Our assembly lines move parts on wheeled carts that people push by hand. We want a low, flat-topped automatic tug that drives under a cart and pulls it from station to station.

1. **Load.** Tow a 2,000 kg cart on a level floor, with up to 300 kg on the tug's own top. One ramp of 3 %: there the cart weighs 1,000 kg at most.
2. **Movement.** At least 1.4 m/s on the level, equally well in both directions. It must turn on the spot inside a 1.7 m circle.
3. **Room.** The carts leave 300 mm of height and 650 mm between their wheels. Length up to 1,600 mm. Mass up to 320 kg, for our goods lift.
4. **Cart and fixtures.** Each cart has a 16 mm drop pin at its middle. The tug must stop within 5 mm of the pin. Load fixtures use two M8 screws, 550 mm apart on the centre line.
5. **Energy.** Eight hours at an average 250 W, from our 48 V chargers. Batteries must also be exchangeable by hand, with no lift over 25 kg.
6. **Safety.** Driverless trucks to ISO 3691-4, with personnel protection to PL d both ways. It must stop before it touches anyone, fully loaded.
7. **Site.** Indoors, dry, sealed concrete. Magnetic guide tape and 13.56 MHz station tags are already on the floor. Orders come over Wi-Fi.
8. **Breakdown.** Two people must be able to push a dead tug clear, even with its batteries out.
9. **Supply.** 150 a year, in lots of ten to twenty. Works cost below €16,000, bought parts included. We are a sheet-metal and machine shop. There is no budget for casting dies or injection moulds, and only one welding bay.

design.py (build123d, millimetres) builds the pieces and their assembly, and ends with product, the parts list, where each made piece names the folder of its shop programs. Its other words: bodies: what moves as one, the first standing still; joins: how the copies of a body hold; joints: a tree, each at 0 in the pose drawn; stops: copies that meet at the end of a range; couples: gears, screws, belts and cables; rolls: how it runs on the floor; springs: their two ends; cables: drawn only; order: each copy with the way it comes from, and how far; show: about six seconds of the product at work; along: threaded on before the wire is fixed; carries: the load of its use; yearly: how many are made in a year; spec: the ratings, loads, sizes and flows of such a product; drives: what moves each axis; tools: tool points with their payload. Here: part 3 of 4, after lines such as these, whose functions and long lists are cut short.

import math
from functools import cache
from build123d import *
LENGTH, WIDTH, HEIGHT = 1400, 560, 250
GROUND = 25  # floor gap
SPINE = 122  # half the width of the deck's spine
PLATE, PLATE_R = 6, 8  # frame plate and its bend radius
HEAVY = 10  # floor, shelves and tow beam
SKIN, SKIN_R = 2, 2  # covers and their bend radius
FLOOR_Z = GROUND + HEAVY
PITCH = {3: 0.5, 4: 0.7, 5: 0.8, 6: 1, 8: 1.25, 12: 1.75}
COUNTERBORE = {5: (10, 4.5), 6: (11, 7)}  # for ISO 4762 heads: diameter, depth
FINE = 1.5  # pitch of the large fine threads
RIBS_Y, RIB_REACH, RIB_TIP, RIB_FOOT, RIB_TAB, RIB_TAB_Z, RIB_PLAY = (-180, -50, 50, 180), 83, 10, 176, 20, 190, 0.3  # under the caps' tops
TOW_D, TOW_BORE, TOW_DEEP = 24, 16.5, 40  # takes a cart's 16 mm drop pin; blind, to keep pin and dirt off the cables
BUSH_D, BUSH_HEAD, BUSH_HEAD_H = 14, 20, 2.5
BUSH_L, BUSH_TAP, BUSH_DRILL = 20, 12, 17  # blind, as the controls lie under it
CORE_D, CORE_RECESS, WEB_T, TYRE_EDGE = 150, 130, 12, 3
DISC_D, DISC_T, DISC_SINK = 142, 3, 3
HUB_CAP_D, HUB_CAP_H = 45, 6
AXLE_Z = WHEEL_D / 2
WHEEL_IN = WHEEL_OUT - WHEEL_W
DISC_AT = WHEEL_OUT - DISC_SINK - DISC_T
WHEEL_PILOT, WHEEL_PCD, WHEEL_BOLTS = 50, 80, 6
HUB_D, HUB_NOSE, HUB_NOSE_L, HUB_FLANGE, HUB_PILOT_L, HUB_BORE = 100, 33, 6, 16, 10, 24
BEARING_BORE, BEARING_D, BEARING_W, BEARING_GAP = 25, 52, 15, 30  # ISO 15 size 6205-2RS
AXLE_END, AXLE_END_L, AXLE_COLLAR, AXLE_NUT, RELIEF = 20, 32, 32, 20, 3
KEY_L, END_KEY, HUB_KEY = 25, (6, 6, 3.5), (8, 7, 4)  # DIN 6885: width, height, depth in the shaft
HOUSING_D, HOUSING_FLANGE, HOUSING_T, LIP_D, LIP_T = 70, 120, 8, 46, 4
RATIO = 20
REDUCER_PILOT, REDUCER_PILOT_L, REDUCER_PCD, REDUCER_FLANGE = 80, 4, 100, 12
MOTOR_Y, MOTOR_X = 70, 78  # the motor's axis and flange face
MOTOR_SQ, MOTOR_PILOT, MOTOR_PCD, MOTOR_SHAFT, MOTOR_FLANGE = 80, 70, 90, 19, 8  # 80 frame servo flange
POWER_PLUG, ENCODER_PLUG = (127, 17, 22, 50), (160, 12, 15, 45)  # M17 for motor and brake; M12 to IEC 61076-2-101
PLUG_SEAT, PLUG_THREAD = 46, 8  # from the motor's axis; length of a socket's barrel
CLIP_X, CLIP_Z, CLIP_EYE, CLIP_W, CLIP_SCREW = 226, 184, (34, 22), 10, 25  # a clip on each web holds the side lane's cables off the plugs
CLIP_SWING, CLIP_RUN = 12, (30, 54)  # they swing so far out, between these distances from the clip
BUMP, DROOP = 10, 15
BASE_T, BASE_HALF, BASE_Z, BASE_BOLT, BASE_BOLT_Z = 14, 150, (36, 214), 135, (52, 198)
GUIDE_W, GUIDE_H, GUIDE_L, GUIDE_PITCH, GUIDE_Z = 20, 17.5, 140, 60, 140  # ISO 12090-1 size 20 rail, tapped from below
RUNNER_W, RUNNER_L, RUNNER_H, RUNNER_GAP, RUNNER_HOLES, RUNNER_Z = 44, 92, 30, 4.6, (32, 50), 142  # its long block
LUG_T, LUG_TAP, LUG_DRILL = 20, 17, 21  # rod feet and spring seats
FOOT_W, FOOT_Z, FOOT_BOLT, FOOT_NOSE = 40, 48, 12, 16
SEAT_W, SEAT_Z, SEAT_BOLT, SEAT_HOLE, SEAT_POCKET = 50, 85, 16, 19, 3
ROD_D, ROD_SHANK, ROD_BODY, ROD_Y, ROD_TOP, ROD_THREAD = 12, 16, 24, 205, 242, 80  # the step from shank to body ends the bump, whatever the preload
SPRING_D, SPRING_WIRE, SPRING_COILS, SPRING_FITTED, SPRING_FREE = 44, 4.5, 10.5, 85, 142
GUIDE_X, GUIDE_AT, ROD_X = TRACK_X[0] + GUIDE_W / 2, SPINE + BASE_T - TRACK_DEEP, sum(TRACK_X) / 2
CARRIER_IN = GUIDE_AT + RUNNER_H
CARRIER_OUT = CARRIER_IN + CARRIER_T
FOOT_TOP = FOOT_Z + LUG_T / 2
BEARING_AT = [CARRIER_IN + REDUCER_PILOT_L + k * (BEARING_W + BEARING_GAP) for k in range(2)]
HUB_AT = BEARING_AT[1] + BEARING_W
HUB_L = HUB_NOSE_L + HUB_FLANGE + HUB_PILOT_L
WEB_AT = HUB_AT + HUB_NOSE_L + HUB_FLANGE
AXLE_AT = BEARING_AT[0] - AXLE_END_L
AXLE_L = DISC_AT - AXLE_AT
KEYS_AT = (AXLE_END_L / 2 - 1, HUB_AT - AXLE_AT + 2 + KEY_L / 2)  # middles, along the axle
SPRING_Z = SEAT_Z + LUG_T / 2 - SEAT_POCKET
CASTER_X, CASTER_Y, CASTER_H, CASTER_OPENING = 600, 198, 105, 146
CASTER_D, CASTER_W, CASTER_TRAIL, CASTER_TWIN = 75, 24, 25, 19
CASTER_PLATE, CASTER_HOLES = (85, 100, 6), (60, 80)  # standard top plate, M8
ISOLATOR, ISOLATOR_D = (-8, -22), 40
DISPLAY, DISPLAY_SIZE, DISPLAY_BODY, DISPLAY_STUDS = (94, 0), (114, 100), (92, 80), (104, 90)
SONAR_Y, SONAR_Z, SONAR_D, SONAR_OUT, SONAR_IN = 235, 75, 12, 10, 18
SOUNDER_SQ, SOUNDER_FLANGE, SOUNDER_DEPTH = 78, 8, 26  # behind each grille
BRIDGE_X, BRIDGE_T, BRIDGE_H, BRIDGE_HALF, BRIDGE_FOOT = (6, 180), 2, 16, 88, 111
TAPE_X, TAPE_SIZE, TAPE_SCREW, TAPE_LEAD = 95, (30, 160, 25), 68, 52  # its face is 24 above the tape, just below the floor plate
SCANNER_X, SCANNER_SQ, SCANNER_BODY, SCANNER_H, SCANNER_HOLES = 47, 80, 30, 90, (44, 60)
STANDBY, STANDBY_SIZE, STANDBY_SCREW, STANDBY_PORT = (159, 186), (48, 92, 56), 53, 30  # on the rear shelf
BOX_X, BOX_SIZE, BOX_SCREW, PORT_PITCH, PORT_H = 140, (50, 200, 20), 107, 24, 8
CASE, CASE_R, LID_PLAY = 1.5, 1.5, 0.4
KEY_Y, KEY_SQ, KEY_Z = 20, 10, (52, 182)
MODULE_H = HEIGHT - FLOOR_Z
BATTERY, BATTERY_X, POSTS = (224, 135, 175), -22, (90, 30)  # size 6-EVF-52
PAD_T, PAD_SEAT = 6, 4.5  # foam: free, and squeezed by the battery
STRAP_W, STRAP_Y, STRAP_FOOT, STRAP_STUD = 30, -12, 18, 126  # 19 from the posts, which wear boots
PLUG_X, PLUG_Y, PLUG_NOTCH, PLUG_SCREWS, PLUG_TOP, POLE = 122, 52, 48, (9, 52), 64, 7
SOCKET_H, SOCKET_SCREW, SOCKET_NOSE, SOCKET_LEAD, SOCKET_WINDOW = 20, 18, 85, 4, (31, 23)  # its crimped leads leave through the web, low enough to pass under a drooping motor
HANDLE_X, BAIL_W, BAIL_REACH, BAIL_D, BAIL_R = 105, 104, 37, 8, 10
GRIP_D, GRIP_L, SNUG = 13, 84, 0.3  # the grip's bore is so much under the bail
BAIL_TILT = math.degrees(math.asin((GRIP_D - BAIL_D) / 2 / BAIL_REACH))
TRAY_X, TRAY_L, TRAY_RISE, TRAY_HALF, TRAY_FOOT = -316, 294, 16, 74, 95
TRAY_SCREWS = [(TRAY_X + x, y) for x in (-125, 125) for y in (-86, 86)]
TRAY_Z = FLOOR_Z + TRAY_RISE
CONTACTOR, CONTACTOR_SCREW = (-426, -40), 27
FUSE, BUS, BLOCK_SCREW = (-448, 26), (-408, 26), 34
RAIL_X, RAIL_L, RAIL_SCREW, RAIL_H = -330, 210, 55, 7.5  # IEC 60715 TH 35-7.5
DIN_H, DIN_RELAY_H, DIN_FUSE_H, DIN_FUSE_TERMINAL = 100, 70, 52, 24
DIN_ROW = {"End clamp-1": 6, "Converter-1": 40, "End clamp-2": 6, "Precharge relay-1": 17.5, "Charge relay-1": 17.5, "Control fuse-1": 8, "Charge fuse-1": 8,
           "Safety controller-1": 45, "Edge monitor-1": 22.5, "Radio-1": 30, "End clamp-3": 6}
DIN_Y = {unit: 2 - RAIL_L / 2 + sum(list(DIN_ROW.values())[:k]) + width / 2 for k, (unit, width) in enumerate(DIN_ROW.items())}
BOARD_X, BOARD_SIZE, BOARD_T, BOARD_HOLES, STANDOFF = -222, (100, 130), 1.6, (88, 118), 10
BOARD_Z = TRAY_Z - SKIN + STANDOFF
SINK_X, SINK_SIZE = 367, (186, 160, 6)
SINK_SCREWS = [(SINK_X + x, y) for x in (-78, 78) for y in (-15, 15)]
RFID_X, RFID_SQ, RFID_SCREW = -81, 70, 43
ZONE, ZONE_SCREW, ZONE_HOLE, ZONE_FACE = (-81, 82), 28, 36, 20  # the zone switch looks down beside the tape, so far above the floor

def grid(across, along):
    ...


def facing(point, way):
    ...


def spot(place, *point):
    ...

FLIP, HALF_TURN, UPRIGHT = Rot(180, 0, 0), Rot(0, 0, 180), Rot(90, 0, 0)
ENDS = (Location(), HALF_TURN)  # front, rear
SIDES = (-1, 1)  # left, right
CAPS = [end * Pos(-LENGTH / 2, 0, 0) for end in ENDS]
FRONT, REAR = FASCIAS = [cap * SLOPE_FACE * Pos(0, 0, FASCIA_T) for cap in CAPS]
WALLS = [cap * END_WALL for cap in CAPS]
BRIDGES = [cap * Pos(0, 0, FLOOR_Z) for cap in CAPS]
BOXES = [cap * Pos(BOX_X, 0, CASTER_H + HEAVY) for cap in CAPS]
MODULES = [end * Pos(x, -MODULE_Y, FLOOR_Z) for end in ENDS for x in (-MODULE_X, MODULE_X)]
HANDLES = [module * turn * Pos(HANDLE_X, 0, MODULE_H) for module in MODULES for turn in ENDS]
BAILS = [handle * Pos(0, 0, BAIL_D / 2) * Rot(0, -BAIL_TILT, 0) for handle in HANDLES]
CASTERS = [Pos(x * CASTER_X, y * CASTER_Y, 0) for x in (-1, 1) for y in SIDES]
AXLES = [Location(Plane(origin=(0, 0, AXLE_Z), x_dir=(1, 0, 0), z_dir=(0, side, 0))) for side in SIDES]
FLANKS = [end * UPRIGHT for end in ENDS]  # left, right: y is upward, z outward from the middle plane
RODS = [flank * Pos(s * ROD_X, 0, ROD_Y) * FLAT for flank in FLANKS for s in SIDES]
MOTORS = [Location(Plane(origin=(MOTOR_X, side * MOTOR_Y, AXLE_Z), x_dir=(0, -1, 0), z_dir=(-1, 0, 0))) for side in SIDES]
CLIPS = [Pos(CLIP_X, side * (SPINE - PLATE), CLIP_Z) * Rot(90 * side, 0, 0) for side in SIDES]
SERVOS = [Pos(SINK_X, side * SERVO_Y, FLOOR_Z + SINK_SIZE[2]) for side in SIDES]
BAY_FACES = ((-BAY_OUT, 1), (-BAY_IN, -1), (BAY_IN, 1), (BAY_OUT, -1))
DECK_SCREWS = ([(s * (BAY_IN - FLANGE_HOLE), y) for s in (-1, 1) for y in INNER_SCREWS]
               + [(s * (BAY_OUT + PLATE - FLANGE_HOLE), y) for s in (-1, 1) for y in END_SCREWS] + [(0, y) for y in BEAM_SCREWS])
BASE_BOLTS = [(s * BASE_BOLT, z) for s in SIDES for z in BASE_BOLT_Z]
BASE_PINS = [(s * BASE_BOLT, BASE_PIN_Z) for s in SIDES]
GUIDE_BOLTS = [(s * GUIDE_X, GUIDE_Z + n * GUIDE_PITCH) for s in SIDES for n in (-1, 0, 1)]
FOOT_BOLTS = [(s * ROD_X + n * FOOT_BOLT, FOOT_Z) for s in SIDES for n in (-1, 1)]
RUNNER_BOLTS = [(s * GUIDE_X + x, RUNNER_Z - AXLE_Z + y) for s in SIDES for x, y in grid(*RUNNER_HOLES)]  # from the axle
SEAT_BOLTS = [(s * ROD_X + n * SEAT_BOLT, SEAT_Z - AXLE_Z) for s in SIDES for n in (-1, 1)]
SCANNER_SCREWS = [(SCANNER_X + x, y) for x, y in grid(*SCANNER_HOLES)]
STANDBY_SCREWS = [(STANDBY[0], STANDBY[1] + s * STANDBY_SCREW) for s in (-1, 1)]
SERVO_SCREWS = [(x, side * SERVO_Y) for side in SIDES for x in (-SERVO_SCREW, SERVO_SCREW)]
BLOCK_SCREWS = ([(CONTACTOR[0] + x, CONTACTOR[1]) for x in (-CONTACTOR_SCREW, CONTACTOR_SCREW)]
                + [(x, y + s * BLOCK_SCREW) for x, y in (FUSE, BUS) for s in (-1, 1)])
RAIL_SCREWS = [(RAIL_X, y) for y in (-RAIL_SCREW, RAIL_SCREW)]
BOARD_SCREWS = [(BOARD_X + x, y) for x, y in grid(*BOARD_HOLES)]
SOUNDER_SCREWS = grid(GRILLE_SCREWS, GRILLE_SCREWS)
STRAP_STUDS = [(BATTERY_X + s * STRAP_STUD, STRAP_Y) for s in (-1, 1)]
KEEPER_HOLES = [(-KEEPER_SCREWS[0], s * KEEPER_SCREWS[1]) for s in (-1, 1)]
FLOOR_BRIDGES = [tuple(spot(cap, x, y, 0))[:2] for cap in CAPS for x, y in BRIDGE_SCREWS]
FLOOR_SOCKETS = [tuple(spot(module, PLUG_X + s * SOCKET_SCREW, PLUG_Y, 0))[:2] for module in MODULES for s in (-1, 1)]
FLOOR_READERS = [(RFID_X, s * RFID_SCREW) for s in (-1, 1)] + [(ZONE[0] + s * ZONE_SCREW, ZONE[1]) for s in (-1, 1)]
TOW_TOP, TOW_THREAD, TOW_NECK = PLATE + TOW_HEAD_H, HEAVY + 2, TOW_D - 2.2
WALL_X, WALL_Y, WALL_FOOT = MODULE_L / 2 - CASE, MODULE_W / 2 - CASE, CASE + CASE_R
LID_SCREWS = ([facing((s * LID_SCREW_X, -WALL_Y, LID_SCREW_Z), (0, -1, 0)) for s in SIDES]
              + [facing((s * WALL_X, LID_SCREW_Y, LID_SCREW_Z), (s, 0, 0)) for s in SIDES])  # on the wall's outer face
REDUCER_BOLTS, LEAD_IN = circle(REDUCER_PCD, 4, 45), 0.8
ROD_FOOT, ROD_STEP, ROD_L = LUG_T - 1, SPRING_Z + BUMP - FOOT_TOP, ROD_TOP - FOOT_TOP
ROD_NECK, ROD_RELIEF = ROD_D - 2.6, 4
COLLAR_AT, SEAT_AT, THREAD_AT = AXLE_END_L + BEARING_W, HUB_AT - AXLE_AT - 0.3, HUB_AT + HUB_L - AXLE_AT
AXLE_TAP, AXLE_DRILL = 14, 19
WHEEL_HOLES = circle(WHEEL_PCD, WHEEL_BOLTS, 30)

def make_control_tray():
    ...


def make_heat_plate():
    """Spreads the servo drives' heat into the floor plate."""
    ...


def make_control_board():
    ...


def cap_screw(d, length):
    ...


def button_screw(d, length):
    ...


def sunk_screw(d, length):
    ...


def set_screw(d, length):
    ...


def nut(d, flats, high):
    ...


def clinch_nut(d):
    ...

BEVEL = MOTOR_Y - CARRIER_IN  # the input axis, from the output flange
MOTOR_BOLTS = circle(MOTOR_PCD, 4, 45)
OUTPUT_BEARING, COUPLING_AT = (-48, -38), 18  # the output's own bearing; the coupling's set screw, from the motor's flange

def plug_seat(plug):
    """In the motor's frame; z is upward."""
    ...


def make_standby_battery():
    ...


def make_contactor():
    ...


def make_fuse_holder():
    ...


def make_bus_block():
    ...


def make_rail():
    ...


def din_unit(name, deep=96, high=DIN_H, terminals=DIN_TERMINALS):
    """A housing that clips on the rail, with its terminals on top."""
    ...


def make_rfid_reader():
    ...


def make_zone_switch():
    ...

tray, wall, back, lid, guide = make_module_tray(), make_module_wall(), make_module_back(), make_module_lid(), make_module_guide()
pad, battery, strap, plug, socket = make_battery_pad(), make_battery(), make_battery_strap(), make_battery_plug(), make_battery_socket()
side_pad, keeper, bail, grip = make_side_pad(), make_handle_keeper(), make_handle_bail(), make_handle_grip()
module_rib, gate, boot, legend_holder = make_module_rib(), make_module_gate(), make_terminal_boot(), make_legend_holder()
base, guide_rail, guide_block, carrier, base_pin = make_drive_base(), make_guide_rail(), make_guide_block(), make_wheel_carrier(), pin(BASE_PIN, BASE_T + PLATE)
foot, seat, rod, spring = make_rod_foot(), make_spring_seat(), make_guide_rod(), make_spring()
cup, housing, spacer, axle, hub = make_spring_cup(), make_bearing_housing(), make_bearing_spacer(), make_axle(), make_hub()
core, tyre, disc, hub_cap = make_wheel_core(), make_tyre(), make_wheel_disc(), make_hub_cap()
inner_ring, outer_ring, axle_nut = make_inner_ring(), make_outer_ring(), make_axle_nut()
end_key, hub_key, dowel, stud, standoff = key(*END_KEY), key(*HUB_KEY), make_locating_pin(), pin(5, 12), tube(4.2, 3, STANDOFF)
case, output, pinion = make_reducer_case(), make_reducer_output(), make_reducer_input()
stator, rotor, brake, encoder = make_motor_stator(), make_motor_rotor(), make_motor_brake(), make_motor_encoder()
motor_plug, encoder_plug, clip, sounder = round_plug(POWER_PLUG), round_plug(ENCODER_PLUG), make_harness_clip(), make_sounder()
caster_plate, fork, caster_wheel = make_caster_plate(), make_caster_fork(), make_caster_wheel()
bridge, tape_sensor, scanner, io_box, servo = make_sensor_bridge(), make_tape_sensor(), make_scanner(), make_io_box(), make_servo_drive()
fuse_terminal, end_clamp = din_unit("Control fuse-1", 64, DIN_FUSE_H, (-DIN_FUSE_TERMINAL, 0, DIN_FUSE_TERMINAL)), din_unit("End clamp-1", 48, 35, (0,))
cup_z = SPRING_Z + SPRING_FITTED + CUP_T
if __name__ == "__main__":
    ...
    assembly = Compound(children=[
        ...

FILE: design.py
        *[Pos(x, y, FLOOR_Z + BRIDGE_T) * clinch_nut(5) for x, y in FLOOR_BRIDGES],  # Bridge nut
        *[Pos(x, y, GROUND) * FLIP * sunk_screw(5, 16) for x, y in FLOOR_BRIDGES],  # Bridge screw
        *[place * Pos(TAPE_X, 0, BRIDGE_H - BRIDGE_T) * tape_sensor for place in BRIDGES],  # Tape sensor
        *[place * Pos(TAPE_X, s * TAPE_SCREW, BRIDGE_H) * cap_screw(4, 12) for place in BRIDGES for s in SIDES],  # Tape sensor screw
        *[place * Pos(SCANNER_X, 0, BRIDGE_H) * scanner for place in BRIDGES],  # Scanner
        *[place * Pos(x, y, BRIDGE_H - BRIDGE_T) * FLIP * cap_screw(4, 10) for place in BRIDGES for x, y in SCANNER_SCREWS],  # Scanner screw
        *[place * io_box for place in BOXES],  # Junction box
        *[place * Pos(0, s * BOX_SCREW, 3) * cap_screw(5, 10) for place in BOXES for s in SIDES],  # Box screw
        CAPS[1] * Pos(*STANDBY, CASTER_H + HEAVY) * make_standby_battery(),  # Standby battery-1
        *[CAPS[1] * Pos(x, y, CASTER_H + HEAVY + 3) * cap_screw(5, 10) for x, y in STANDBY_SCREWS],  # Standby screw
        *[place * caster_plate for place in CASTERS],  # Caster plate
        *[place * fork for place in CASTERS],  # Caster fork
        *[place * Pos(CASTER_TRAIL, s * CASTER_TWIN, CASTER_D / 2) * Rot(-90 * s, 0, 0) * caster_wheel for place in CASTERS for s in SIDES],  # Caster wheel
        *[place * Pos(x, y, CASTER_H - CASTER_PLATE[2]) * FLIP * cap_screw(8, 16) for place in CASTERS for x, y in grid(*CASTER_HOLES)],  # Caster screw

        *[place * Pos(0, 0, SPINE) * base for place in FLANKS],  # Drive base
        *[place * Pos(x, y, SPINE - PLATE) * base_pin for place in FLANKS for x, y in BASE_PINS],  # Base dowel
        *[place * Pos(x, y, SPINE + BASE_T) * cap_screw(8, 20) for place in FLANKS for x, y in BASE_BOLTS],  # Base screw
        *[place * Pos(s * GUIDE_X, GUIDE_Z, GUIDE_AT) * guide_rail for place in FLANKS for s in SIDES],  # Guide rail
        *[place * Pos(x, y, SPINE + COUNTERBORE[6][1]) * FLIP * cap_screw(6, 12) for place in FLANKS for x, y in GUIDE_BOLTS],  # Guide rail screw
        *[place * Pos(s * GUIDE_X, RUNNER_Z, GUIDE_AT) * guide_block for place in FLANKS for s in SIDES],  # Guide block
        *[place * Pos(0, 0, FOOT_Z) * foot for place in RODS],  # Rod foot
        *[place * Pos(x, y, SPINE) * FLIP * sunk_screw(8, 25) for place in FLANKS for x, y in FOOT_BOLTS],  # Foot screw
        *[place * Pos(0, 0, FOOT_TOP) * rod for place in RODS],  # Guide rod
        *[place * Pos(0, 0, SPRING_Z) * spring for place in RODS],  # Spring
        *[place * Pos(0, 0, cup_z) * FLIP * cup for place in RODS],  # Spring cup
        *[place * Pos(0, 0, cup_z) * nut(ROD_D, 18, 10.8) for place in RODS],  # Preload nut
        *[place * Pos(0, 0, cup_z + 10.8) * nut(ROD_D, 18, 6) for place in RODS],  # Lock nut
        *[place * Pos(0, AXLE_Z, CARRIER_IN) * carrier for place in FLANKS],  # Wheel carrier
        *[place * Pos(x, AXLE_Z + y, CARRIER_OUT - COUNTERBORE[5][1]) * cap_screw(5, 16) for place in FLANKS for x, y in RUNNER_BOLTS],  # Carrier screw
        *[place * Pos(0, 0, SEAT_Z) * seat for place in RODS],  # Spring seat
        *[place * Pos(x, AXLE_Z + y, CARRIER_IN) * FLIP * cap_screw(8, 30) for place in FLANKS for x, y in SEAT_BOLTS],  # Seat screw
        *[place * Pos(0, 0, CARRIER_OUT) * housing for place in AXLES],  # Bearing housing
        *[place * Pos(x, y, CARRIER_OUT + HOUSING_T) * cap_screw(8, 35) for place in AXLES for x, y in REDUCER_BOLTS],  # Reducer screw
        *[place * Pos(0, 0, z) * outer_ring for place in AXLES for z in BEARING_AT],  # Bearing outer ring
        *[place * Pos(0, 0, z) * inner_ring for place in AXLES for z in BEARING_AT],  # Bearing inner ring
        *[place * Pos(0, 0, BEARING_AT[0] + BEARING_W) * spacer for place in AXLES],  # Bearing spacer
        *[place * Pos(0, 0, CARRIER_IN) * case for place in AXLES],  # Reducer case
        *[place * Pos(0, 0, CARRIER_IN) * output for place in AXLES],  # Reducer output
        *[place * pinion for place in MOTORS],  # Reducer input
        *[place * facing((0, MOTOR_SHAFT / 2 + 6, COUPLING_AT), (0, 1, 0)) * set_screw(5, 6) for place in MOTORS],  # Coupling screw
        *[place * stator for place in MOTORS],  # Motor stator
        *[place * rotor for place in MOTORS],  # Motor rotor
        *[place * brake for place in MOTORS],  # Motor brake
        *[place * encoder for place in MOTORS],  # Motor encoder
        *[place * plug_seat(POWER_PLUG) * motor_plug for place in MOTORS],  # Motor plug
        *[place * plug_seat(ENCODER_PLUG) * encoder_plug for place in MOTORS],  # Encoder plug
        *[place * clip for place in CLIPS],  # Harness clip
        *[place * Pos(0, n * CLIP_SCREW, 3) * button_screw(4, 8) for place in CLIPS for n in (-1, 1)],  # Clip screw
        *[place * Pos(x, y, -MOTOR_FLANGE) * FLIP * cap_screw(6, 20) for place in MOTORS for x, y in MOTOR_BOLTS],  # Motor screw
        *[place * Pos(0, 0, AXLE_AT) * axle for place in AXLES],  # Axle
        *[place * Pos(AXLE_END / 2 - END_KEY[2], 0, AXLE_AT + KEYS_AT[0]) * end_key for place in AXLES],  # Reducer key
        *[place * Pos(HUB_BORE / 2 - HUB_KEY[2], 0, AXLE_AT + KEYS_AT[1]) * hub_key for place in AXLES],  # Hub key
        *[place * Pos(0, 0, HUB_AT) * hub for place in AXLES],  # Hub
        *[place * Pos(0, 0, HUB_AT + HUB_L) * axle_nut for place in AXLES],  # Axle nut
        *[place * Pos(0, 0, WHEEL_IN) * core for place in AXLES],  # Wheel core
        *[place * Pos(0, 0, WHEEL_IN) * tyre for place in AXLES],  # Tyre
        *[place * Pos(x, y, WEB_AT + WEB_T) * cap_screw(8, 25) for place in AXLES for x, y in WHEEL_HOLES],  # Wheel screw
        *[place * Pos(0, 0, DISC_AT) * disc for place in AXLES],  # Wheel disc
        *[place * Pos(0, 0, DISC_AT + DISC_T) * hub_cap for place in AXLES],  # Hub cap
        *[place * Pos(0, 0, DISC_AT + DISC_T + HUB_CAP_H) * sunk_screw(6, 20) for place in AXLES],  # Cap screw

        Pos(TRAY_X, 0, FLOOR_Z) * make_control_tray(),  # Control tray-1
        *[Pos(x, y, FLOOR_Z + SKIN) * cap_screw(5, 8) for x, y in TRAY_SCREWS],  # Tray screw
        *[Pos(x, y, TRAY_Z - SKIN) * FLIP * clinch_nut(4) for x, y in BLOCK_SCREWS + RAIL_SCREWS],  # Tray nut
        Pos(*CONTACTOR, TRAY_Z) * make_contactor(),  # Contactor-1
        Pos(*FUSE, TRAY_Z) * make_fuse_holder(),  # Main fuse-1
        Pos(*BUS, TRAY_Z) * make_bus_block(),  # Minus bus-1
        *[Pos(x, y, TRAY_Z + 3) * cap_screw(4, 8) for x, y in BLOCK_SCREWS],  # Block screw
        Pos(RAIL_X, 0, TRAY_Z) * make_rail(),  # Rail-1
        *[Pos(x, y, TRAY_Z + 1) * button_screw(4, 6) for x, y in RAIL_SCREWS],  # Rail screw
        Pos(RAIL_X, DIN_Y["Converter-1"], TRAY_Z) * din_unit("Converter-1"),  # Converter-1
        Pos(RAIL_X, DIN_Y["Precharge relay-1"], TRAY_Z) * din_unit("Precharge relay-1", high=DIN_RELAY_H),  # Precharge relay-1
        Pos(RAIL_X, DIN_Y["Charge relay-1"], TRAY_Z) * din_unit("Charge relay-1", high=DIN_RELAY_H),  # Charge relay-1
        Pos(RAIL_X, DIN_Y["Safety controller-1"], TRAY_Z) * din_unit("Safety controller-1"),  # Safety controller-1
        Pos(RAIL_X, DIN_Y["Edge monitor-1"], TRAY_Z) * din_unit("Edge monitor-1"),  # Edge monitor-1
        Pos(RAIL_X, DIN_Y["Radio-1"], TRAY_Z) * din_unit("Radio-1"),  # Radio-1
        Pos(RAIL_X, DIN_Y["Control fuse-1"], TRAY_Z) * fuse_terminal,  # Control fuse-1
        Pos(RAIL_X, DIN_Y["Charge fuse-1"], TRAY_Z) * fuse_terminal,  # Charge fuse-1
        *[Pos(RAIL_X, DIN_Y[f"End clamp-{n}"], TRAY_Z) * end_clamp for n in (1, 2, 3)],  # End clamp
        *[Pos(x, y, TRAY_Z - SKIN) * standoff for x, y in BOARD_SCREWS],  # Standoff
        Pos(BOARD_X, 0, BOARD_Z) * make_control_board(),  # Control board-1
        *[Pos(x, y, BOARD_Z + BOARD_T) * cap_screw(3, 6) for x, y in BOARD_SCREWS],  # Board screw
        Pos(SINK_X, 0, FLOOR_Z) * make_heat_plate(),  # Heat plate-1
        *[Pos(x, y, FLOOR_Z + SINK_SIZE[2]) * cap_screw(5, 12) for x, y in SINK_SCREWS],  # Heat plate screw
        *[place * servo for place in SERVOS],  # Servo drive

        *[Pos(SINK_X + x, y, FLOOR_Z + SINK_SIZE[2] + 3) * cap_screw(4, 8) for x, y in SERVO_SCREWS],  # Servo screw
        Pos(RFID_X, 0, FLOOR_Z) * make_rfid_reader(),  # RFID reader-1
        Pos(*ZONE, FLOOR_Z) * make_zone_switch(),  # Zone switch-1
        *[Pos(x, y, FLOOR_Z + 3) * cap_screw(4, 8) for x, y in FLOOR_READERS],  # Reader screw
        *[place * Pos(PLUG_X, PLUG_Y, 0) * socket for place in MODULES],  # Battery socket
        *[Pos(x, y, FLOOR_Z + 4) * cap_screw(4, 10) for x, y in FLOOR_SOCKETS],  # Socket screw

        *[place * tray for place in MODULES],  # Module tray
        *[place * wall for place in MODULES],  # Module wall
        *[place * Pos(0, WALL_Y, 0) * UPRIGHT * back for place in MODULES],  # Module back
        *[place * Pos(0, KEY_Y, 0) * turn * Pos(WALL_X + KEY_SQ / 2, 0, 0) * module_rib for place in MODULES for turn in ENDS],  # Module rib
        *[place * Pos(x, y, 0) * stud for place in MODULES for x, y in STRAP_STUDS],  # Strap stud
        *[place * Pos(BATTERY_X, 0, CASE) * pad for place in MODULES],  # Battery pad
        *[place * Pos(BATTERY_X, s * (WALL_Y - CASE), 90) * Rot(90 * s, 0, 0) * side_pad for place in MODULES for s in SIDES],  # Side pad
        *[place * Pos(BATTERY_X, 0, CASE + PAD_SEAT) * battery for place in MODULES],  # Battery
        *[place * Pos(BATTERY_X + s * POSTS[0], POSTS[1], CASE + PAD_SEAT + BATTERY[2]) * boot for place in MODULES for s in SIDES],  # Terminal boot
        *[place * Pos(BATTERY_X, STRAP_Y, CASE) * strap for place in MODULES],  # Battery strap
        *[place * Pos(x, y, CASE + SKIN) * nut(5, 8, 6.2) for place in MODULES for x, y in STRAP_STUDS],  # Strap nut
        *[place * Pos(PLUG_X, PLUG_Y, 0) * plug for place in MODULES],  # Battery plug
        *[place * facing((PLUG_X + s * PLUG_SCREWS[0], WALL_Y, PLUG_SCREWS[1]), (0, 1, 0)) * button_screw(4, 10) for place in MODULES for s in SIDES],  # Plug screw
        *[place * Pos(0, 0, MODULE_H) * FLIP * lid for place in MODULES],  # Module lid
        *[place * screw * Pos(0, 0, -CASE) * FLIP * clinch_nut(5) for place in MODULES for screw in LID_SCREWS],  # Lid nut
        *[place * screw * Pos(0, 0, LID_PLAY + SKIN) * button_screw(5, 8) for place in MODULES for screw in LID_SCREWS],  # Lid screw
        *[place * keeper for place in HANDLES],  # Handle keeper
        *[place * Pos(x, y, -SKIN) * FLIP * clinch_nut(5) for place in HANDLES for x, y in KEEPER_HOLES],  # Handle nut
        *[place * Pos(x, y, SKIN) * button_screw(5, 8) for place in HANDLES for x, y in KEEPER_HOLES],  # Handle screw
        *[place * bail for place in BAILS],  # Handle bail
        *[place * Pos(BAIL_REACH, GRIP_L / 2, 0) * UPRIGHT * grip for place in BAILS],  # Handle grip
    ])


# ---------------------------------------------------------------- Product
def each(name, count, k=0):
    """The k-th set of so many copies."""
    return [f"{name}-{k * count + n + 1}" for n in range(count)]


def one(k, *names):
    return [f"{name}-{k + 1}" for name in names]


def made(name, material, finish, **more):
    return {name: {"folder": name.lower().replace(" ", "_"), "material": material, "finish": finish, **more}}


def bought(what, finish, material, grams, **more):
    return {"bought": what, "finish": finish, "material": material, "grams": grams, **more}


def thread(male, d, start, end, pitch=None):
    return {"male": male, "d": d, "pitch": pitch or PITCH[d], "from": list(start), "to": list(end)}


def coaxial(male, d, z0, z1, pitch=None):
    return [thread(male, d, (0, 0, z0), (0, 0, z1), pitch)]


def barrel(plug):
    """The thread of a socket on the motor."""
    return [thread(True, plug[1], spot(plug_seat(plug), 0, 0, PLUG_THREAD), spot(plug_seat(plug), 0, 0, 0), 1)]


def tapped(d, places, z0, z1):
    return [thread(False, d, (x, y, z0), (x, y, z1)) for x, y in places]


S235, DC01, C45, STAINLESS, TURNING = "mild steel S235", "steel DC01", "steel C45", "stainless steel 304", "free-cutting steel 11SMnPb30"
ALU, ALU_SHEET = "aluminium 6061-T6", "aluminium 5052-H32"
BLACK, TOP, PANEL, ZINC, BLACKED = "#232323 paint", "#333333 paint", "#484848 paint", "zinc steel", "blackened steel"
MOTOR = "servo motor 48 V 750 W 20 A, 3000 rpm, 2.39 N m, 80 frame, with 24 V 10 W spring brake and 2500-line encoder"
REDUCER = "right-angle bevel-planetary reducer 20:1, 90 flange, hollow keyed output 20, sealed"
CASTER = "twin-wheel swivel castor 75 mm, polyurethane, 250 kg"
SLIDE = "linear guide size 20, ball rail 140 long with one long block, sealed, C 21 kN"
BEARING = "deep groove ball bearing 6205-2RS, 25 x 52 x 15, sealed and greased for life"
STOP = "emergency stop switch 22 mm, two NC contacts 24 V 3 A, twist release"
EDGE = "safety edge switch strip 24 x 20, 490 long, 24 V, clip foot, with end plugs and 8k2 end resistor"
SWITCH = "battery isolator switch 48 V 100 A, rotary"
BARREL = coaxial(True, 22, 0, -16, 1)
SCREWS = {"ISO10642 M5x16": ["Bridge screw"], "ISO10642 M6x16": ["Deck screw", "Gate screw"], "ISO10642 M6x20": ["Cap screw"],
          "ISO10642 M6x25": ["Cover screw"], "ISO10642 M8x25": ["Foot screw"], "ISO4026 M5x6": ["Coupling screw"],
          "ISO7380 M3x6": ["Bumper screw", "Lamp screw"], "ISO7380 M4x6": ["Rail screw"], "ISO7380 M4x8": ["Fascia screw", "Sounder screw", "Clip screw"],
          "ISO7380 M4x10": ["Plug screw"], "ISO7380 M5x8": ["Lid screw", "Handle screw"], "ISO4762 M3x6": ["Board screw"],
          "ISO4762 M4x8": ["Block screw", "Servo screw", "Reader screw"],
          "ISO4762 M4x10": ["Socket screw", "Scanner screw"], "ISO4762 M4x12": ["Tape sensor screw"],
          "ISO4762 M5x8": ["Tray screw"], "ISO4762 M5x10": ["Box screw", "Standby screw"], "ISO4762 M5x12": ["Heat plate screw"], "ISO4762 M5x16": ["Carrier screw"],
          "ISO4762 M6x12": ["Guide rail screw"], "ISO4762 M6x20": ["Motor screw"], "ISO4762 M8x16": ["Caster screw"], "ISO4762 M8x20": ["Base screw"],
          "ISO4762 M8x25": ["Wheel screw"], "ISO4762 M8x30": ["Seat screw"], "ISO4762 M8x35": ["Reducer screw"],
          "ISO4032 M3": ["Display nut"], "ISO7040 M5": ["Strap nut"], "ISO4032 M12": ["Preload nut"], "ISO4035 M12": ["Lock nut"], "ISO4035 M14x1.5": ["Bush nut"],
          "CLINCH M3": ["Bumper nut"], "CLINCH M4": ["Fascia nut", "Tray nut"], "CLINCH M5": ["Lid nut", "Handle nut", "Bridge nut"], "CLINCH M6": ["Cover nut"],
          "STUD M5x12": ["Strap stud"], "STANDOFF M3x10": ["Standoff"], "ISO2338 10x20": ["Base dowel"]}
DARK_SCREWS = ("Deck screw", "Fascia screw", "Lamp screw", "Lid screw", "Cover screw", "Sounder screw")

PIECES = {
    **made("Floor plate", S235, BLACK), **made("Web", S235, BLACK), **made("Inner bulkhead", S235, BLACK), **made("Motor bulkhead", S235, BLACK),
    **made("End bulkhead", S235, BLACK), **made("Cap rib", S235, BLACK),
    **made("Caster shelf", S235, BLACK), **made("Tow beam", S235, BLACK, threads=coaxial(False, TOW_D, HEAVY, 0, FINE)), **made("Deck", S235, TOP),
    **made("Tow socket", STAINLESS, "stainless steel", threads=coaxial(True, TOW_D, -RELIEF, -TOW_THREAD, FINE)),
    **made("Deck bush", STAINLESS, "stainless steel", threads=coaxial(True, BUSH_D, -RELIEF, -BUSH_L, FINE)),
    **made("Side panel", DC01, BLACK), **made("Cap skin", DC01, BLACK), **made("Left cheek", DC01, BLACK), **made("Right cheek", DC01, BLACK),
    **made("Front fascia", ALU_SHEET, PANEL), **made("Rear fascia", ALU_SHEET, PANEL),
    **made("Bumper channel", "aluminium 6063-T6", "#505050 paint"),
    **made("Module tray", DC01, "#2a2a2a paint"), **made("Module wall", DC01, BLACK), **made("Module back", DC01, BLACK), **made("Module lid", DC01, TOP),
    **made("Module guide", "aluminium 6063-T6", "aluminium"), **made("Battery pad", "foam", "black rubber"), **made("Battery strap", "galvanised steel DX51D", ZINC),
    **made("Side pad", "foam", "black rubber"), **made("Module rib", S235, BLACK), **made("Module gate", "acetal (POM)", "black plastic"),
    **made("Handle keeper", STAINLESS, "stainless steel"), **made("Handle bail", STAINLESS, "stainless steel"), **made("Handle grip", "rubber EPDM", "black rubber"),
    **made("Drive base", S235, ZINC), **made("Wheel carrier", S235, ZINC), **made("Spring seat", S235, ZINC),
    **made("Rod foot", S235, ZINC, threads=coaxial(False, ROD_D, LUG_T / 2, -LUG_T / 2)),
    **made("Guide rod", C45, ZINC, threads=coaxial(True, ROD_D, -ROD_RELIEF, -ROD_FOOT) + coaxial(True, ROD_D, ROD_L, ROD_L - ROD_THREAD + RELIEF)),
    **made("Spring", "spring steel", BLACK), **made("Spring cup", TURNING, ZINC),
    **made("Bearing housing", C45, BLACKED), **made("Bearing spacer", S235, BLACKED),
    **made("Axle", "alloy steel 42CrMo4", BLACKED, threads=coaxial(True, AXLE_NUT, AXLE_L, THREAD_AT, FINE) + coaxial(False, 6, AXLE_L, AXLE_L - AXLE_TAP)),
    **made("Hub", C45, BLACKED), **made("Wheel core", ALU, "aluminium"), **made("Tyre", "rubber NR", "#585858 rubber"),
    **made("Wheel disc", ALU_SHEET, "aluminium"), **made("Hub cap", ALU, "aluminium"),
    **made("Control tray", "galvanised steel DX51D", ZINC), **made("Heat plate", ALU, "aluminium"), **made("Sensor bridge", ALU_SHEET, "aluminium"),
    **made("Control board", "FR4", "green plastic"),
    **{name: {"bought": what, **({"finish": BLACKED} if name in DARK_SCREWS else {})} for what, names in SCREWS.items() for name in names},
    "Bearing inner ring": bought(BEARING, "steel", "steel", 45), "Bearing outer ring": bought(BEARING, "steel", "steel", 85),
    "Guide rail": bought(SLIDE, "steel", "steel", 310, threads=tapped(6, [(0, n * GUIDE_PITCH) for n in (-1, 0, 1)], 0, 10)),
    "Guide block": bought(SLIDE, "steel", "steel", 390, threads=tapped(5, grid(*RUNNER_HOLES), RUNNER_H, RUNNER_H - 6.5)),
    "Module dowel": bought("locating pin 12, taper nose, spanner flats, M8 shank", ZINC, "steel", 25, threads=coaxial(True, 8, 0, -HEAVY)),
    "Reducer key": bought("parallel key DIN 6885 A 6x6x25", "steel", "steel", 7),
    "Hub key": bought("parallel key DIN 6885 A 8x7x25", "steel", "steel", 10),
    "Axle nut": bought("self-locking slotted nut M20x1.5, nylon insert", ZINC, "steel", 45, threads=coaxial(False, AXLE_NUT, 0, 11, FINE)),
    "Lead grommet": bought("rubber grommet 4 for an 8 hole", "black rubber", "rubber", 0.3),
    "Grommet": bought("rubber grommet 30 for a 36 hole", "black rubber", "rubber", 4),
    "Reducer case": bought(REDUCER, "aluminium", "aluminium", 3600, threads=tapped(8, REDUCER_BOLTS, 0, -REDUCER_FLANGE)
                           + [thread(False, 6, (MOTOR_X, y, BEVEL + z), (MOTOR_X - 16, y, BEVEL + z)) for y, z in MOTOR_BOLTS]),
    "Reducer output": bought(REDUCER, "steel", "steel", 500),
    "Reducer input": bought(REDUCER, "steel", "steel", 300, threads=[thread(False, 5, (0, 16, COUPLING_AT), (0, MOTOR_SHAFT / 2, COUPLING_AT))]),
    "Motor stator": bought(MOTOR, "black paint", "aluminium", 2000), "Motor rotor": bought(MOTOR, "steel", "steel", 750),
    "Motor brake": bought(MOTOR, "dark grey paint", "steel", 700, threads=barrel(POWER_PLUG)),
    "Motor encoder": bought(MOTOR, "#b02020 plastic", "PA6", 150, threads=barrel(ENCODER_PLUG)),
    "Motor plug": bought("keyed round plug M17x1, three phases 20 A and brake pair, with lock ring", "chrome", "zinc", 60, threads=coaxial(False, POWER_PLUG[1], 0, PLUG_THREAD + 1, 1)),
    "Encoder plug": bought("keyed round plug M12x1, 8 poles, screened, with lock ring", "chrome", "zinc", 25, threads=coaxial(False, ENCODER_PLUG[1], 0, PLUG_THREAD + 1, 1)),
    "Caster plate": bought(CASTER, ZINC, "steel", 650), "Caster fork": bought(CASTER, ZINC, "steel", 550),
    "Caster wheel": bought(CASTER, "#404040 plastic", "polyurethane", 250),
    "Battery": bought("sealed lead-acid traction battery 12 V 52 Ah", "#5a6068 plastic", "ABS", 14500),
    "Terminal boot": bought("insulating terminal boot for a 16 mm battery post", "black rubber", "rubber", 4),
    "Battery plug": bought("blind-mate battery plug, 2 poles, 75 A, with 80 A fuse", "#c03020 plastic", "PA6", 70,
                           threads=[thread(False, 4, (s * PLUG_SCREWS[0], WALL_Y - CASE - PLUG_Y, PLUG_SCREWS[1]),
                                           (s * PLUG_SCREWS[0], WALL_Y - CASE - PLUG_Y - 10, PLUG_SCREWS[1])) for s in (-1, 1)]),
    "Battery socket": bought("floating blind-mate battery socket, 2 poles, 75 A, shrouded crimp contacts", "#c03020 plastic", "PA6", 70),
    "Main fuse": bought("bolt-down fuse 63 A 80 V in its holder", "black plastic", "PA6", 70),
    "Standby battery": bought("NiMH battery pack 24 V 2 Ah, with trickle charger and 2 A fuse", "#404850 plastic", "ABS", 700),
    "Minus bus": bought("bus bar terminal block, 4 studs, 100 A", "brass", "brass", 90),
    "Contactor": bought("sealed DC contactor 100 A, coil 24 V 4 W, with mirror contact", "#303030 plastic", "PA6", 200),
    "Rail": bought("DIN rail TH 35-7.5, 210 long", ZINC, "steel", 70),
    "Converter": bought("DC/DC converter 48 V to 24 V 5 A 120 W, with DIN rail clip", "aluminium", "aluminium", 510),
    "Control fuse": bought("fuse terminal with blade fuse 5 A 80 V, with DIN rail clip", "black plastic", "PA6", 25),
    "Charge fuse": bought("fuse terminal with blade fuse 25 A 80 V, with DIN rail clip", "black plastic", "PA6", 25),
    "End clamp": bought("end clamp for TH 35, with DIN rail clip", "grey plastic", "PA6", 7),
    "Precharge relay": bought("precharge relay 60 V with 47 ohm 10 W resistor, coil 24 V 1 W, with DIN rail clip", "grey plastic", "PA6", 90),
    "Charge relay": bought("modular DC contactor 80 V 25 A, coil 24 V 2 W, with DIN rail clip", "grey plastic", "PA6", 130),
    "Safety controller": bought("safety controller 24 V 5 W, PL d, two-channel inputs, monitored reset, speed monitoring, delayed outputs 2 A, with DIN rail clip",
                                "#e8c020 plastic", "PA6", 300),
    "Edge monitor": bought("safety edge monitor 24 V 2 W, PL d, two 8k2 inputs, two safety contacts, with DIN rail clip", "#e8c020 plastic", "PA6", 150),
    "Radio": bought("Wi-Fi serial client 24 V 4 W, with DIN rail clip", "#3a5a80 paint", "aluminium", 300),
    "Servo drive": bought("servo drive 48 V, 20 A rated, 50 A peak, CANopen, two-channel safe torque off, encoder output, brake terminals",
                          "#404850 paint", "aluminium", 700),
    "Junction box": bought("CAN I/O junction box 24 V 2 W, 16 ports, safety contacts passed through", "#e07818 plastic", "PA6", 280),
    "Tape sensor": bought("magnetic tape guide sensor, 16 Hall elements, 24 V 1 W", "#2860a0 plastic", "ABS", 180, threads=tapped(4, [(0, -TAPE_SCREW), (0, TAPE_SCREW)], 0, -11)),
    "Scanner": bought("safety laser scanner 24 V 6 W, type 3, PL d, two OSSD outputs, switched fields to 5 m", "#202020 plastic", "PC", 800,
                      threads=tapped(4, grid(*SCANNER_HOLES), 0, 9)),
    "Ultrasonic sensor": bought("ultrasonic sensor M12 24 V 1 W", "#909090 plastic", "PBT", 25, threads=coaxial(True, SONAR_D, 0, 4 - SONAR_IN, 1)),
    "Sensor nut": bought("sensor nut M12x1", "steel", "brass", 6, threads=coaxial(False, SONAR_D, 0, 4, 1)),
    "RFID reader": bought("RFID reader 13.56 MHz 24 V 2 W, CAN, for flush mounting in steel", "#2860a0 plastic", "ABS", 160),
    "Zone switch": bought("coded magnetic safety switch 24 V 1 W, PL d, two OSSD outputs, range 30 mm, for flush mounting in steel", "#e8c020 plastic", "PBT", 90),
    "Sounder": bought("warning sounder 24 V 1 W, for mounting behind a panel, with brass inserts", "black plastic", "ABS", 90,
                      threads=tapped(4, SOUNDER_SCREWS, 0, -SOUNDER_FLANGE)),
    "Harness clip": bought("screw-on harness clip with a latched eye, 34 x 22", "black plastic", "PA6", 5),
    "Bumper strip": bought(EDGE, "#686868 rubber", "rubber", 150),
    "Bumper end": bought(EDGE, "black rubber", "rubber", 4),
    "Lamp": bought("LED indicator lamp 24 V 1 W, smoked lens", "#2a2a2a plastic", "PC", 25),
    "Stop switch": bought(STOP, "black plastic", "PA6", 40, threads=BARREL), "Stop collar": bought(STOP, "#f0dc30 plastic", "PA6", 5),
    "Stop mushroom": bought(STOP, "#e84040 plastic", "PA6", 10),
    "Red button": bought("illuminated push button 22 mm, red, 24 V", "#e03838 plastic", "PC", 25, threads=BARREL),
    "Green button": bought("illuminated push button 22 mm, green, 24 V", "#58b848 plastic", "PC", 25, threads=BARREL),
    "Yellow button": bought("illuminated push button 22 mm, yellow, 24 V", "#f0d020 plastic", "PC", 25, threads=BARREL),
    "Selector": bought("selector switch 22 mm, two positions, 24 V", "#181818 plastic", "PA6", 30, threads=BARREL),
    "Legend holder": bought("legend plate holder for a 22 mm panel device", "#303030 plastic", "PA6", 1),
    "Brake release switch": bought("key switch 22 mm, two NO contacts and one NC contact, 24 V 3 A", "#303030 plastic", "PA6", 45, threads=BARREL),
    "Ring nut": bought("ring nut M22x1", "black plastic", "PA6", 2, threads=coaxial(False, 22, 0, 5, 1)),
    "Isolator": bought(SWITCH, "#e8e0e0 plastic", "PA6", 150, threads=coaxial(True, ISOLATOR_D, 0, -16, FINE)),
    "Isolator knob": bought(SWITCH, "#c81828 plastic", "PA6", 30), "Isolator cap": bought(SWITCH, "#8a7474 plastic", "PA6", 15),
    "Isolator nut": bought("ring nut M40x1.5", "black plastic", "PA6", 5, threads=coaxial(False, ISOLATOR_D, 0, 6, FINE)),
    "Display": bought("touch display 5 inch 24 V 3 W, CAN", "#262626 plastic", "ABS", 220,
                      threads=[thread(True, 3, (x, y, 0), (x, y, -8)) for x, y in grid(*DISPLAY_STUDS)]),
    "Charging socket": bought("charging socket 22 mm, 2 poles 60 V 25 A, pilot pair and plug-in switch", "black plastic", "PA6", 40, threads=BARREL),
    "Socket cap": bought("push-on cap for a 26 mm socket", "black rubber", "rubber", 4),
    "Antenna": bought("Wi-Fi puck antenna, 22 mm stud", "black plastic", "ABS", 40, threads=BARREL),
}

# ---------------------------------------------------------------- Bodies and joints
HANDS, CORNERS = ("left", "right"), ("front left", "front right", "rear left", "rear right")
UP, DOWN, ALONG, BACK = Vector(0, 0, 1), Vector(0, 0, -1), Vector(1, 0, 0), Vector(-1, 0, 0)


def way(place, *direction):
    return spot(place, *direction) - place.position


BODIES = {"frame": ["Floor plate-1"]}
JOINTS, STOPS, COUPLES, DRIVES, SPRINGS = [], [], [], [], []
for k, (hand, side) in enumerate(zip(HANDS, SIDES)):
    slide, wheel, motor = f"{hand} carrier", f"{hand} wheel", f"{hand} rotor"
    BODIES[slide] = (one(k, "Wheel carrier", "Bearing housing", "Bearing spacer", "Reducer case", "Motor stator", "Motor brake", "Motor encoder", "Motor plug", "Encoder plug")
                     + [copy for name in ("Guide block", "Spring seat", "Bearing outer ring") for copy in each(name, 2, k)]
                     + [copy for name in ("Seat screw", "Reducer screw", "Motor screw") for copy in each(name, 4, k)] + each("Carrier screw", 8, k))
    BODIES[wheel] = (one(k, "Axle", "Reducer key", "Hub key", "Hub", "Axle nut", "Wheel core", "Tyre", "Wheel disc", "Hub cap", "Cap screw", "Reducer output")
                     + each("Bearing inner ring", 2, k) + each("Wheel screw", WHEEL_BOLTS, k))
    BODIES[motor] = one(k, "Motor rotor", "Reducer input", "Coupling screw")
    JOINTS += [{"name": slide, "type": "slide", "on": "frame", "moves": slide, "at": spot(FLANKS[k], 0, RUNNER_Z, CARRIER_IN), "axis": UP, "range": [-DROOP, BUMP],
                "holds_by": "load"},  # the wheel rides up over a bump, and down into a dip
               {"name": wheel, "type": "hinge", "on": slide, "moves": wheel, "at": spot(AXLES[k], 0, 0, WEB_AT), "axis": [0, -1, 0]},
               {"name": motor, "type": "hinge", "on": slide, "moves": motor, "at": MOTORS[k].position, "axis": [side, 0, 0]}]
    STOPS += [{"joint": slide, "at": -DROOP, "between": [f"Wheel carrier-{k + 1}", f"Rod foot-{2 * k + 1}"]},
              {"joint": slide, "at": BUMP, "between": [f"Spring seat-{2 * k + 1}", f"Guide rod-{2 * k + 1}"]}]
    COUPLES += [{"follows": motor, "drive": wheel, "ratio": RATIO, "between": one(k, "Reducer input", "Reducer output"), "unit": True}]
    # 2.39 N m rated and 5.8 N m at the drive's 50 A, through 20:1 at 90 per cent; 3000 rpm gives 1.57 m/s
    DRIVES += [{"joint": wheel, "by": one(k, "Motor stator", "Motor rotor"), "rated": 43, "peak": 105, "speed": 900, "brake": True}]
    SPRINGS += [{"copy": f"Spring-{n + 1}", "from": [slide, spot(RODS[n], 0, 0, SPRING_Z)], "to": ["frame", spot(RODS[n], 0, 0, SPRING_Z + SPRING_FITTED)]}
                for n in (2 * k, 2 * k + 1)]
for k, (corner, place) in enumerate(zip(CORNERS, CASTERS)):
    swivel, wheel = f"{corner} swivel", f"{corner} caster"
    BODIES[swivel], BODIES[wheel] = one(k, "Caster fork"), each("Caster wheel", 2, k)
    JOINTS += [{"name": swivel, "type": "hinge", "on": "frame", "moves": swivel, "at": spot(place, 0, 0, 90), "axis": [0, 0, 1]},
               {"name": wheel, "type": "hinge", "on": swivel, "moves": wheel, "at": spot(place, CASTER_TRAIL, 0, CASTER_D / 2), "axis": [0, -1, 0]}]
for k, place in enumerate(MODULES):
    module = f"module {k + 1}"
    BODIES[module] = (one(k, "Module tray", "Module wall", "Module back", "Module lid", "Battery", "Battery pad", "Battery strap", "Battery plug")
                      + [copy for name in ("Module rib", "Terminal boot", "Strap stud", "Strap nut", "Side pad", "Plug screw", "Handle keeper") for copy in each(name, 2, k)]
                      + [copy for name in ("Lid nut", "Lid screw", "Handle nut", "Handle screw") for copy in each(name, 4, k)])
    JOINTS += [{"name": module, "type": "slide", "on": "frame", "moves": module, "at": place.position, "axis": UP, "range": [0, HEIGHT], "loose": True}]
    STOPS += [{"joint": module, "at": 0, "between": [f"Module tray-{k + 1}", "Floor plate-1"]}]
BAIL_SWING = round(180 - 2 * BAIL_TILT)
for k, place in enumerate(BAILS):
    handle = f"handle {k + 1}"
    BODIES[handle] = one(k, "Handle bail", "Handle grip")
    JOINTS += [{"name": handle, "type": "hinge", "on": f"module {k // 2 + 1}", "moves": handle, "at": place.position, "axis": way(place, 0, -1, 0), "range": [0, BAIL_SWING], "holds_by": "hand"}]
    STOPS += [{"joint": handle, "at": angle, "between": [f"Handle grip-{k + 1}", f"Module lid-{k // 2 + 1}"]} for angle in (0, BAIL_SWING)]


def joined(kind, copies, to):
    return [[copy, to, kind] for copy in copies]


# Frame and caps are MIG welded, the webs to the floor from the middle and in their slots, which leaves the drive bases a clean corner.
# The modules are spot welded at the tray and TIG welded at corners and ribs. Clinch nuts, studs and standoffs are pressed in.
BULKHEADS = ["End bulkhead-1", "Inner bulkhead-1", "Motor bulkhead-1", "End bulkhead-2"]
JOINS = joined("weld", each("Web", 2) + BULKHEADS, "Floor plate-1") + joined("press", ["Socket cap-1"], "Charging socket-1")
JOINS += joined("press", each("Standoff", 4) + each("Tray nut", 8), "Control tray-1")
JOINS += joined("press", ["Isolator-1", "Isolator cap-1"], "Isolator knob-1")
JOINS += joined("clamp", DIN_ROW, "Rail-1")
for k, bulkhead_copy in enumerate(BULKHEADS):
    JOINS += joined("snap", each("Grommet", 3, k), bulkhead_copy)
for k, cheek in ((0, "Left cheek-1"), (1, "Right cheek-1"), (2, "Side panel-1"), (3, "Side panel-2"), (4, "Side panel-1"), (5, "Side panel-2"),
                 (6, "Right cheek-2"), (7, "Left cheek-2")):
    JOINS += joined("press", each("Cover nut", 2, k), cheek)
for k in range(2):
    n = k + 1
    JOINS += joined("weld", BULKHEADS + each("Caster shelf", 2) + ["Tow beam-1"], f"Web-{n}")
    JOINS += joined("weld", one(k, "Caster shelf") + each("Cap rib", len(RIBS_Y), k), f"End bulkhead-{n}") + joined("weld", one(k, "Left cheek", "Right cheek"), f"Cap skin-{n}")
    JOINS += joined("glue", each("Bumper end", 2, k), f"Bumper strip-{n}") + joined("snap", one(k, "Bumper strip"), f"Bumper channel-{n}")
    JOINS += joined("press", each("Bumper nut", 7, k) + each("Fascia nut", 4, k), f"Cap skin-{n}") + joined("snap", one(k, "Lead grommet"), f"Cap skin-{n}")
    JOINS += joined("press", each("Base dowel", 2, k), f"Drive base-{n}") + joined("press", each("Bridge nut", 4, k), f"Sensor bridge-{n}")
    JOINS += joined("press", each("Bearing inner ring", 2, k), f"Axle-{n}") + joined("overmould", one(k, "Tyre"), f"Wheel core-{n}")
for k in range(4):
    n = k + 1
    JOINS += joined("weld", one(k, "Module wall", "Module back"), f"Module tray-{n}") + joined("weld", one(k, "Module back") + each("Module rib", 2, k), f"Module wall-{n}")
    JOINS += joined("press", each("Terminal boot", 2, k), f"Battery-{n}")
    JOINS += joined("press", each("Strap stud", 2, k), f"Module tray-{n}") + joined("press", each("Lid nut", 4, k), f"Module wall-{n}")
    JOINS += joined("press", each("Handle nut", 4, k), f"Module lid-{n}") + joined("glue", one(k, "Battery pad"), f"Module tray-{n}")
    JOINS += [[f"Side pad-{2 * k + 1}", f"Module wall-{n}", "glue"], [f"Side pad-{2 * k + 2}", f"Module back-{n}", "glue"]]
JOINS += [[*one(k, "Handle grip", "Handle bail"), "press"] for k in range(8)]


# ---------------------------------------------------------------- Order of assembly
def put(copies, direction=None, travel=40):
    copies = [copies] if isinstance(copies, str) else copies
    return {"put": copies, "from": direction, "travel": travel} if direction else {"put": copies}


def group(name, *steps):
    return {"group": name, "steps": list(steps)}


def frame_steps():
    steps = [put("Floor plate-1"), put(each("Web", 2), UP, 30), put(BULKHEADS, UP, 230), put(each("Caster shelf", 2), UP, 160), put("Tow beam-1", UP),
             put(each("Cap rib", len(RIBS_Y)), BACK), put(each("Cap rib", len(RIBS_Y), 1), ALONG), put(each("Module dowel", 8), UP), put(each("Grommet", 12), ALONG, 20)]
    for k in range(4):
        steps += [put(one(k, "Caster plate", "Caster fork") + each("Caster wheel", 2, k), DOWN, 110),
                  put(one(k, "Battery socket"), way(MODULES[k], 0, -1, 0), 60)]
    steps += [put(each("Caster screw", 16), DOWN), put(each("Socket screw", 8), UP), put(["RFID reader-1", "Zone switch-1"], UP, 240), put(each("Reader screw", 4), UP, 240),
              put("Standby battery-1", ALONG, 200), put(each("Standby screw", 2), UP)]
    for k in range(2):
        out = way(WALLS[k], 0, 0, 1)
        steps += [put(one(k, "Junction box"), out, 180), put(each("Box screw", 2, k), UP),
                  group(f"sensors {k + 1}", put(one(k, "Sensor bridge")), put(each("Bridge nut", 4, k), UP), put(one(k, "Scanner"), UP),
                        put(each("Scanner screw", 4, k), DOWN), put(one(k, "Tape sensor"), DOWN), put(each("Tape sensor screw", 2, k), UP)),
                  {"put": [f"@sensors {k + 1}"], "path": [UP * 19, out * 200]}]
    return steps + [put(each("Bridge screw", 8), DOWN)]


def drive_steps(k):
    """Suspension and gearmotor are built on the bench; every screw that holds them in the frame is driven from the side."""
    hand, out = HANDS[k], Vector(0, SIDES[k], 0)
    rings = [[f"Bearing inner ring-{n}", f"Bearing outer ring-{n}"] for n in (2 * k + 1, 2 * k + 2)]
    axle_set = group(f"{hand} axle", put(one(k, "Axle")), put(rings[0], -out, 50), put(one(k, "Bearing spacer"), out, 115), put(rings[1], out, 70),
                     put(one(k, "Reducer key", "Hub key"), ALONG), put(one(k, "Bearing housing"), out, 130))
    slide = group(f"{hand} slide", put(one(k, "Wheel carrier")), put(each("Spring seat", 2, k), out), put(each("Seat screw", 4, k), -out))
    unit = group(f"{hand} suspension", put(one(k, "Drive base")), put(each("Base dowel", 2, k), out),
                 *[put(one(n, "Guide rail", "Guide block"), out) for n in (2 * k, 2 * k + 1)], put(each("Guide rail screw", 6, k), -out),
                 put(each("Rod foot", 2, k), out), put(each("Foot screw", 4, k), -out), slide, put(f"@{hand} slide", out, 80), put(each("Carrier screw", 8, k), out),
                 put(each("Guide rod", 2, k), UP, 200), put(each("Spring", 2, k), UP, 160), put(each("Spring cup", 2, k), UP, ROD_THREAD),
                 put(each("Preload nut", 2, k), UP, ROD_THREAD), put(each("Lock nut", 2, k), UP, ROD_THREAD), axle_set, put(f"@{hand} axle", out, 110))
    gearmotor = group(f"{hand} gearmotor", put(one(k, "Reducer case", "Reducer output", "Reducer input")),
                      put(one(k, "Motor stator", "Motor rotor", "Motor brake", "Motor encoder"), ALONG, 50), put(each("Motor screw", 4, k), ALONG, 190),
                      put(one(k, "Coupling screw"), UP))
    return [unit, put(f"@{hand} suspension", out, 180), put(each("Base screw", 4, k), out, 170),
            gearmotor, {"put": [f"@{hand} gearmotor"], "path": [-out * 55, ALONG * 214, UP * 210]},
            put(each("Reducer screw", 4, k), out, 140), put(one(k, "Hub"), out, 60), put(one(k, "Axle nut"), out)]


def electric_steps():
    controls = group("controls", put("Control tray-1"), put(each("Standoff", 4) + each("Tray nut", 8), DOWN), put("Rail-1", UP), put(each("Rail screw", 2), UP),
                     *[put(unit, Vector(0, 1, 0), RAIL_L + 10) for unit in DIN_ROW],
                     put(["Contactor-1", "Main fuse-1", "Minus bus-1"], UP), put(each("Block screw", 6), UP), put("Control board-1", UP), put(each("Board screw", 4), UP))
    power = group("servo drives", put("Heat plate-1"), put(each("Servo drive", 2), UP), put(each("Servo screw", 4), UP))
    return [controls, put("@controls", UP, 230), put(each("Tray screw", 4), UP), power, put("@servo drives", UP, 230), put(each("Heat plate screw", 4), UP),
            *[put(copies, Vector(0, -side, 0)) for k, side in enumerate(SIDES) for copies in (one(k, "Harness clip"), each("Clip screw", 2, k))],
            put(each("Motor plug", 2) + each("Encoder plug", 2), UP, 100)]


def cap_steps(k):
    name, out, right, normal = ("front", "rear")[k], way(WALLS[k], 0, 0, 1), way(WALLS[k], 1, 0, 0), way(FASCIAS[k], 0, 0, 1)
    fitted = [put(one(k, "Stop switch", "Stop collar", "Stop mushroom"), normal, 60), put(each("Lamp", 2, k), -normal), put(each("Lamp screw", 4, k), -normal)]
    if k == 0:
        fitted += [put(each("Legend holder", 6), normal), put(each("Red button", 2) + each("Green button", 2) + ["Yellow button-1", "Selector-1", "Display-1"], normal, 50),
                   put(each("Ring nut", 7), -normal, 50), put(each("Display nut", 4), -normal),
                   put(one(0, "Isolator", "Isolator knob", "Isolator cap"), normal, 70), put("Isolator nut-1", -normal, 60)]
    else:
        fitted += [put(["Charging socket-1", "Antenna-1", "Brake release switch-1"], normal, 50), put(each("Ring nut", 11)[7:], -normal, 50), put("Socket cap-1", normal)]
    cap = group(f"{name} cap", put(one(k, "Cap skin")), put(each("Bumper nut", 7, k), -out, 15), put(each("Fascia nut", 4, k), -normal, 15),
                put(one(k, "Left cheek"), right), put(one(k, "Right cheek"), -right),
                put(each("Cover nut", 4, 3 * k), out, 15), put(one(k, "Lead grommet"), out, 15),
                put(one(k, "Bumper channel"), out), put(each("Bumper screw", 7, k), out),
                put(one(k, "Bumper strip") + each("Bumper end", 2, k), out),
                put(each("Ultrasonic sensor", 2, k), out), put(each("Sensor nut", 2, k), -out),
                *[step for n, side in ((2 * k, right), (2 * k + 1, -right)) for step in (put(one(n, "Sounder"), -side), put(each("Sounder screw", 4, n), side))],
                group(f"{name} panel", put(f"{name.capitalize()} fascia-1"), *fitted), put(f"@{name} panel", normal, 70), put(each("Fascia screw", 4, k), normal))
    return [cap, put(f"@{name} cap", out, 210)]


def side_steps(k):
    hand, out = HANDS[k], Vector(0, SIDES[k], 0)
    return [group(f"{hand} panel", put(one(k, "Side panel")), put(each("Cover nut", 2, 2 + k), ALONG, 15), put(each("Cover nut", 2, 4 + k), BACK, 15)),
            put(f"@{hand} panel", out), group(f"{hand} tyred wheel", put(one(k, "Wheel core")), put(one(k, "Tyre"), out, 60)),
            put(f"@{hand} tyred wheel", out, 60), put(each("Wheel screw", WHEEL_BOLTS, k), out), put(one(k, "Wheel disc"), out), put(one(k, "Hub cap"), out),
            put(one(k, "Cap screw"), out)]


def module_steps(k):
    along, inward = way(MODULES[k], 1, 0, 0), way(MODULES[k], 0, 1, 0)
    screws = [way(MODULES[k] * screw, 0, 0, 1) for screw in LID_SCREWS]
    handles = [step for n in (2 * k, 2 * k + 1) for step in (
        group(f"bail {n + 1}", put(one(n, "Handle bail")), {"put": one(n, "Handle grip"), "along": f"Handle bail-{n + 1}"}), put(f"@bail {n + 1}", UP))]
    lid_set = group(f"lid {k + 1}", put(one(k, "Module lid")), put(each("Handle nut", 4, k), DOWN), *handles, put(each("Handle keeper", 2, k), UP),
                    put(each("Handle screw", 4, k), UP))
    box = group(f"battery box {k + 1}", put(one(k, "Module tray")), put(each("Strap stud", 2, k), DOWN), put(one(k, "Module wall"), UP), put(one(k, "Module back"), UP, 220),
                put(f"Module rib-{2 * k + 1}", along), put(f"Module rib-{2 * k + 2}", -along),
                *[put(copy, -outward, 15) for copy, outward in zip(each("Lid nut", 4, k), screws)], put(one(k, "Battery plug"), UP, 210),
                put(each("Plug screw", 2, k), inward), {"put": [f"Side pad-{2 * k + 1}"], "path": [inward * 10, UP * 220]},
                put([f"Battery pad-{k + 1}", f"Side pad-{2 * k + 2}"], UP, 220), put(one(k, "Battery"), UP, 220),
                put(each("Terminal boot", 2, k), UP), put(one(k, "Battery strap"), UP, 220), put(each("Strap nut", 2, k), UP, 220),
                lid_set, put(f"@lid {k + 1}", UP), *[put(copy, outward) for copy, outward in zip(each("Lid screw", 4, k), screws)])
    return [box, put(f"@battery box {k + 1}", UP, 240)]


ORDER = frame_steps() + drive_steps(0) + drive_steps(1) + electric_steps() + cap_steps(0) + cap_steps(1) + side_steps(0) + side_steps(1)
for k, (_, bay) in enumerate(BAY_FACES):
    ORDER += [put(each("Module guide", 4, k) + each("Module gate", 2, k), ALONG * bay), put(each("Cover screw", 4, k) + each("Gate screw", 6, k), ALONG * bay)]
ORDER += [put("Tow socket-1", UP), group("deck", put("Deck-1"), put(each("Deck bush", 2), UP), put(each("Bush nut", 2), DOWN)), put("@deck", UP),
          put(each("Deck screw", len(DECK_SCREWS)), UP)]
ORDER += [step for k in range(4) for step in module_steps(k)]


# ---------------------------------------------------------------- Cables
def through_clip(a, b):
    """The further corners of a run that passes the motors in a side lane."""
    if not (min(a.X, b.X) < CLIP_X < max(a.X, b.X) and MOTOR_Y < abs(a.Y) < SPINE):
        return []
    (near, far), swing, ahead = CLIP_RUN, math.copysign(CLIP_SWING, a.Y), math.copysign(1, b.X - a.X)
    return [Vector(CLIP_X + ahead * x, a.Y + y, a.Z) for x, y in ((-far, 0), (-near, swing), (near, swing), (far, 0))]


def lead(d, colour, *corners, on="frame", start_on=None):
    """A cable along straight runs, with a bend of a little over three diameters at each corner. Its first run and bend may be on a moving body."""
    points = [Vector(corners[0])]
    for corner in map(Vector, corners[1:]):
        points += through_clip(points[-1], corner) + [corner]
    ways = [(b - a).normalized() for a, b in zip(points, points[1:])]
    through = [[start_on or on, points[0], ways[0]]]
    for corner, before, after in zip(points[1:], ways, ways[1:]):
        reach = 3.3 * d * math.tan(math.radians(before.get_angle(after)) / 2)
        body = start_on if start_on and len(through) == 1 else on
        through += [[body, corner - before * reach, before], [body, corner + after * reach, after]]
    return {"d": d, "finish": f"{colour} rubber", "through": through + [[on, points[-1], ways[-1]]]}


def at(point, z):
    return Vector(point.X, point.Y, z)


def arch(d, colour, start, z, end, *over, start_on=None):
    """Up from one terminal, level at z by way of the given places, and down to the other."""
    return lead(d, colour, start, at(start, z), *[(x, y, z) for x, y in over], at(end, z), end, start_on=start_on)


def pole(module, sign):
    """Where a lead leaves a battery socket, and where it has room to turn."""
    return [spot(MODULES[module], PLUG_X + sign * POLE, SOCKET_NOSE + run, SOCKET_LEAD) for run in (0, 22)]


def port(k, row, number):
    return spot(BOXES[k], (row - 0.5) * PORT_PITCH, (number - 3.5) * PORT_PITCH, BOX_SIZE[2] + PORT_H)
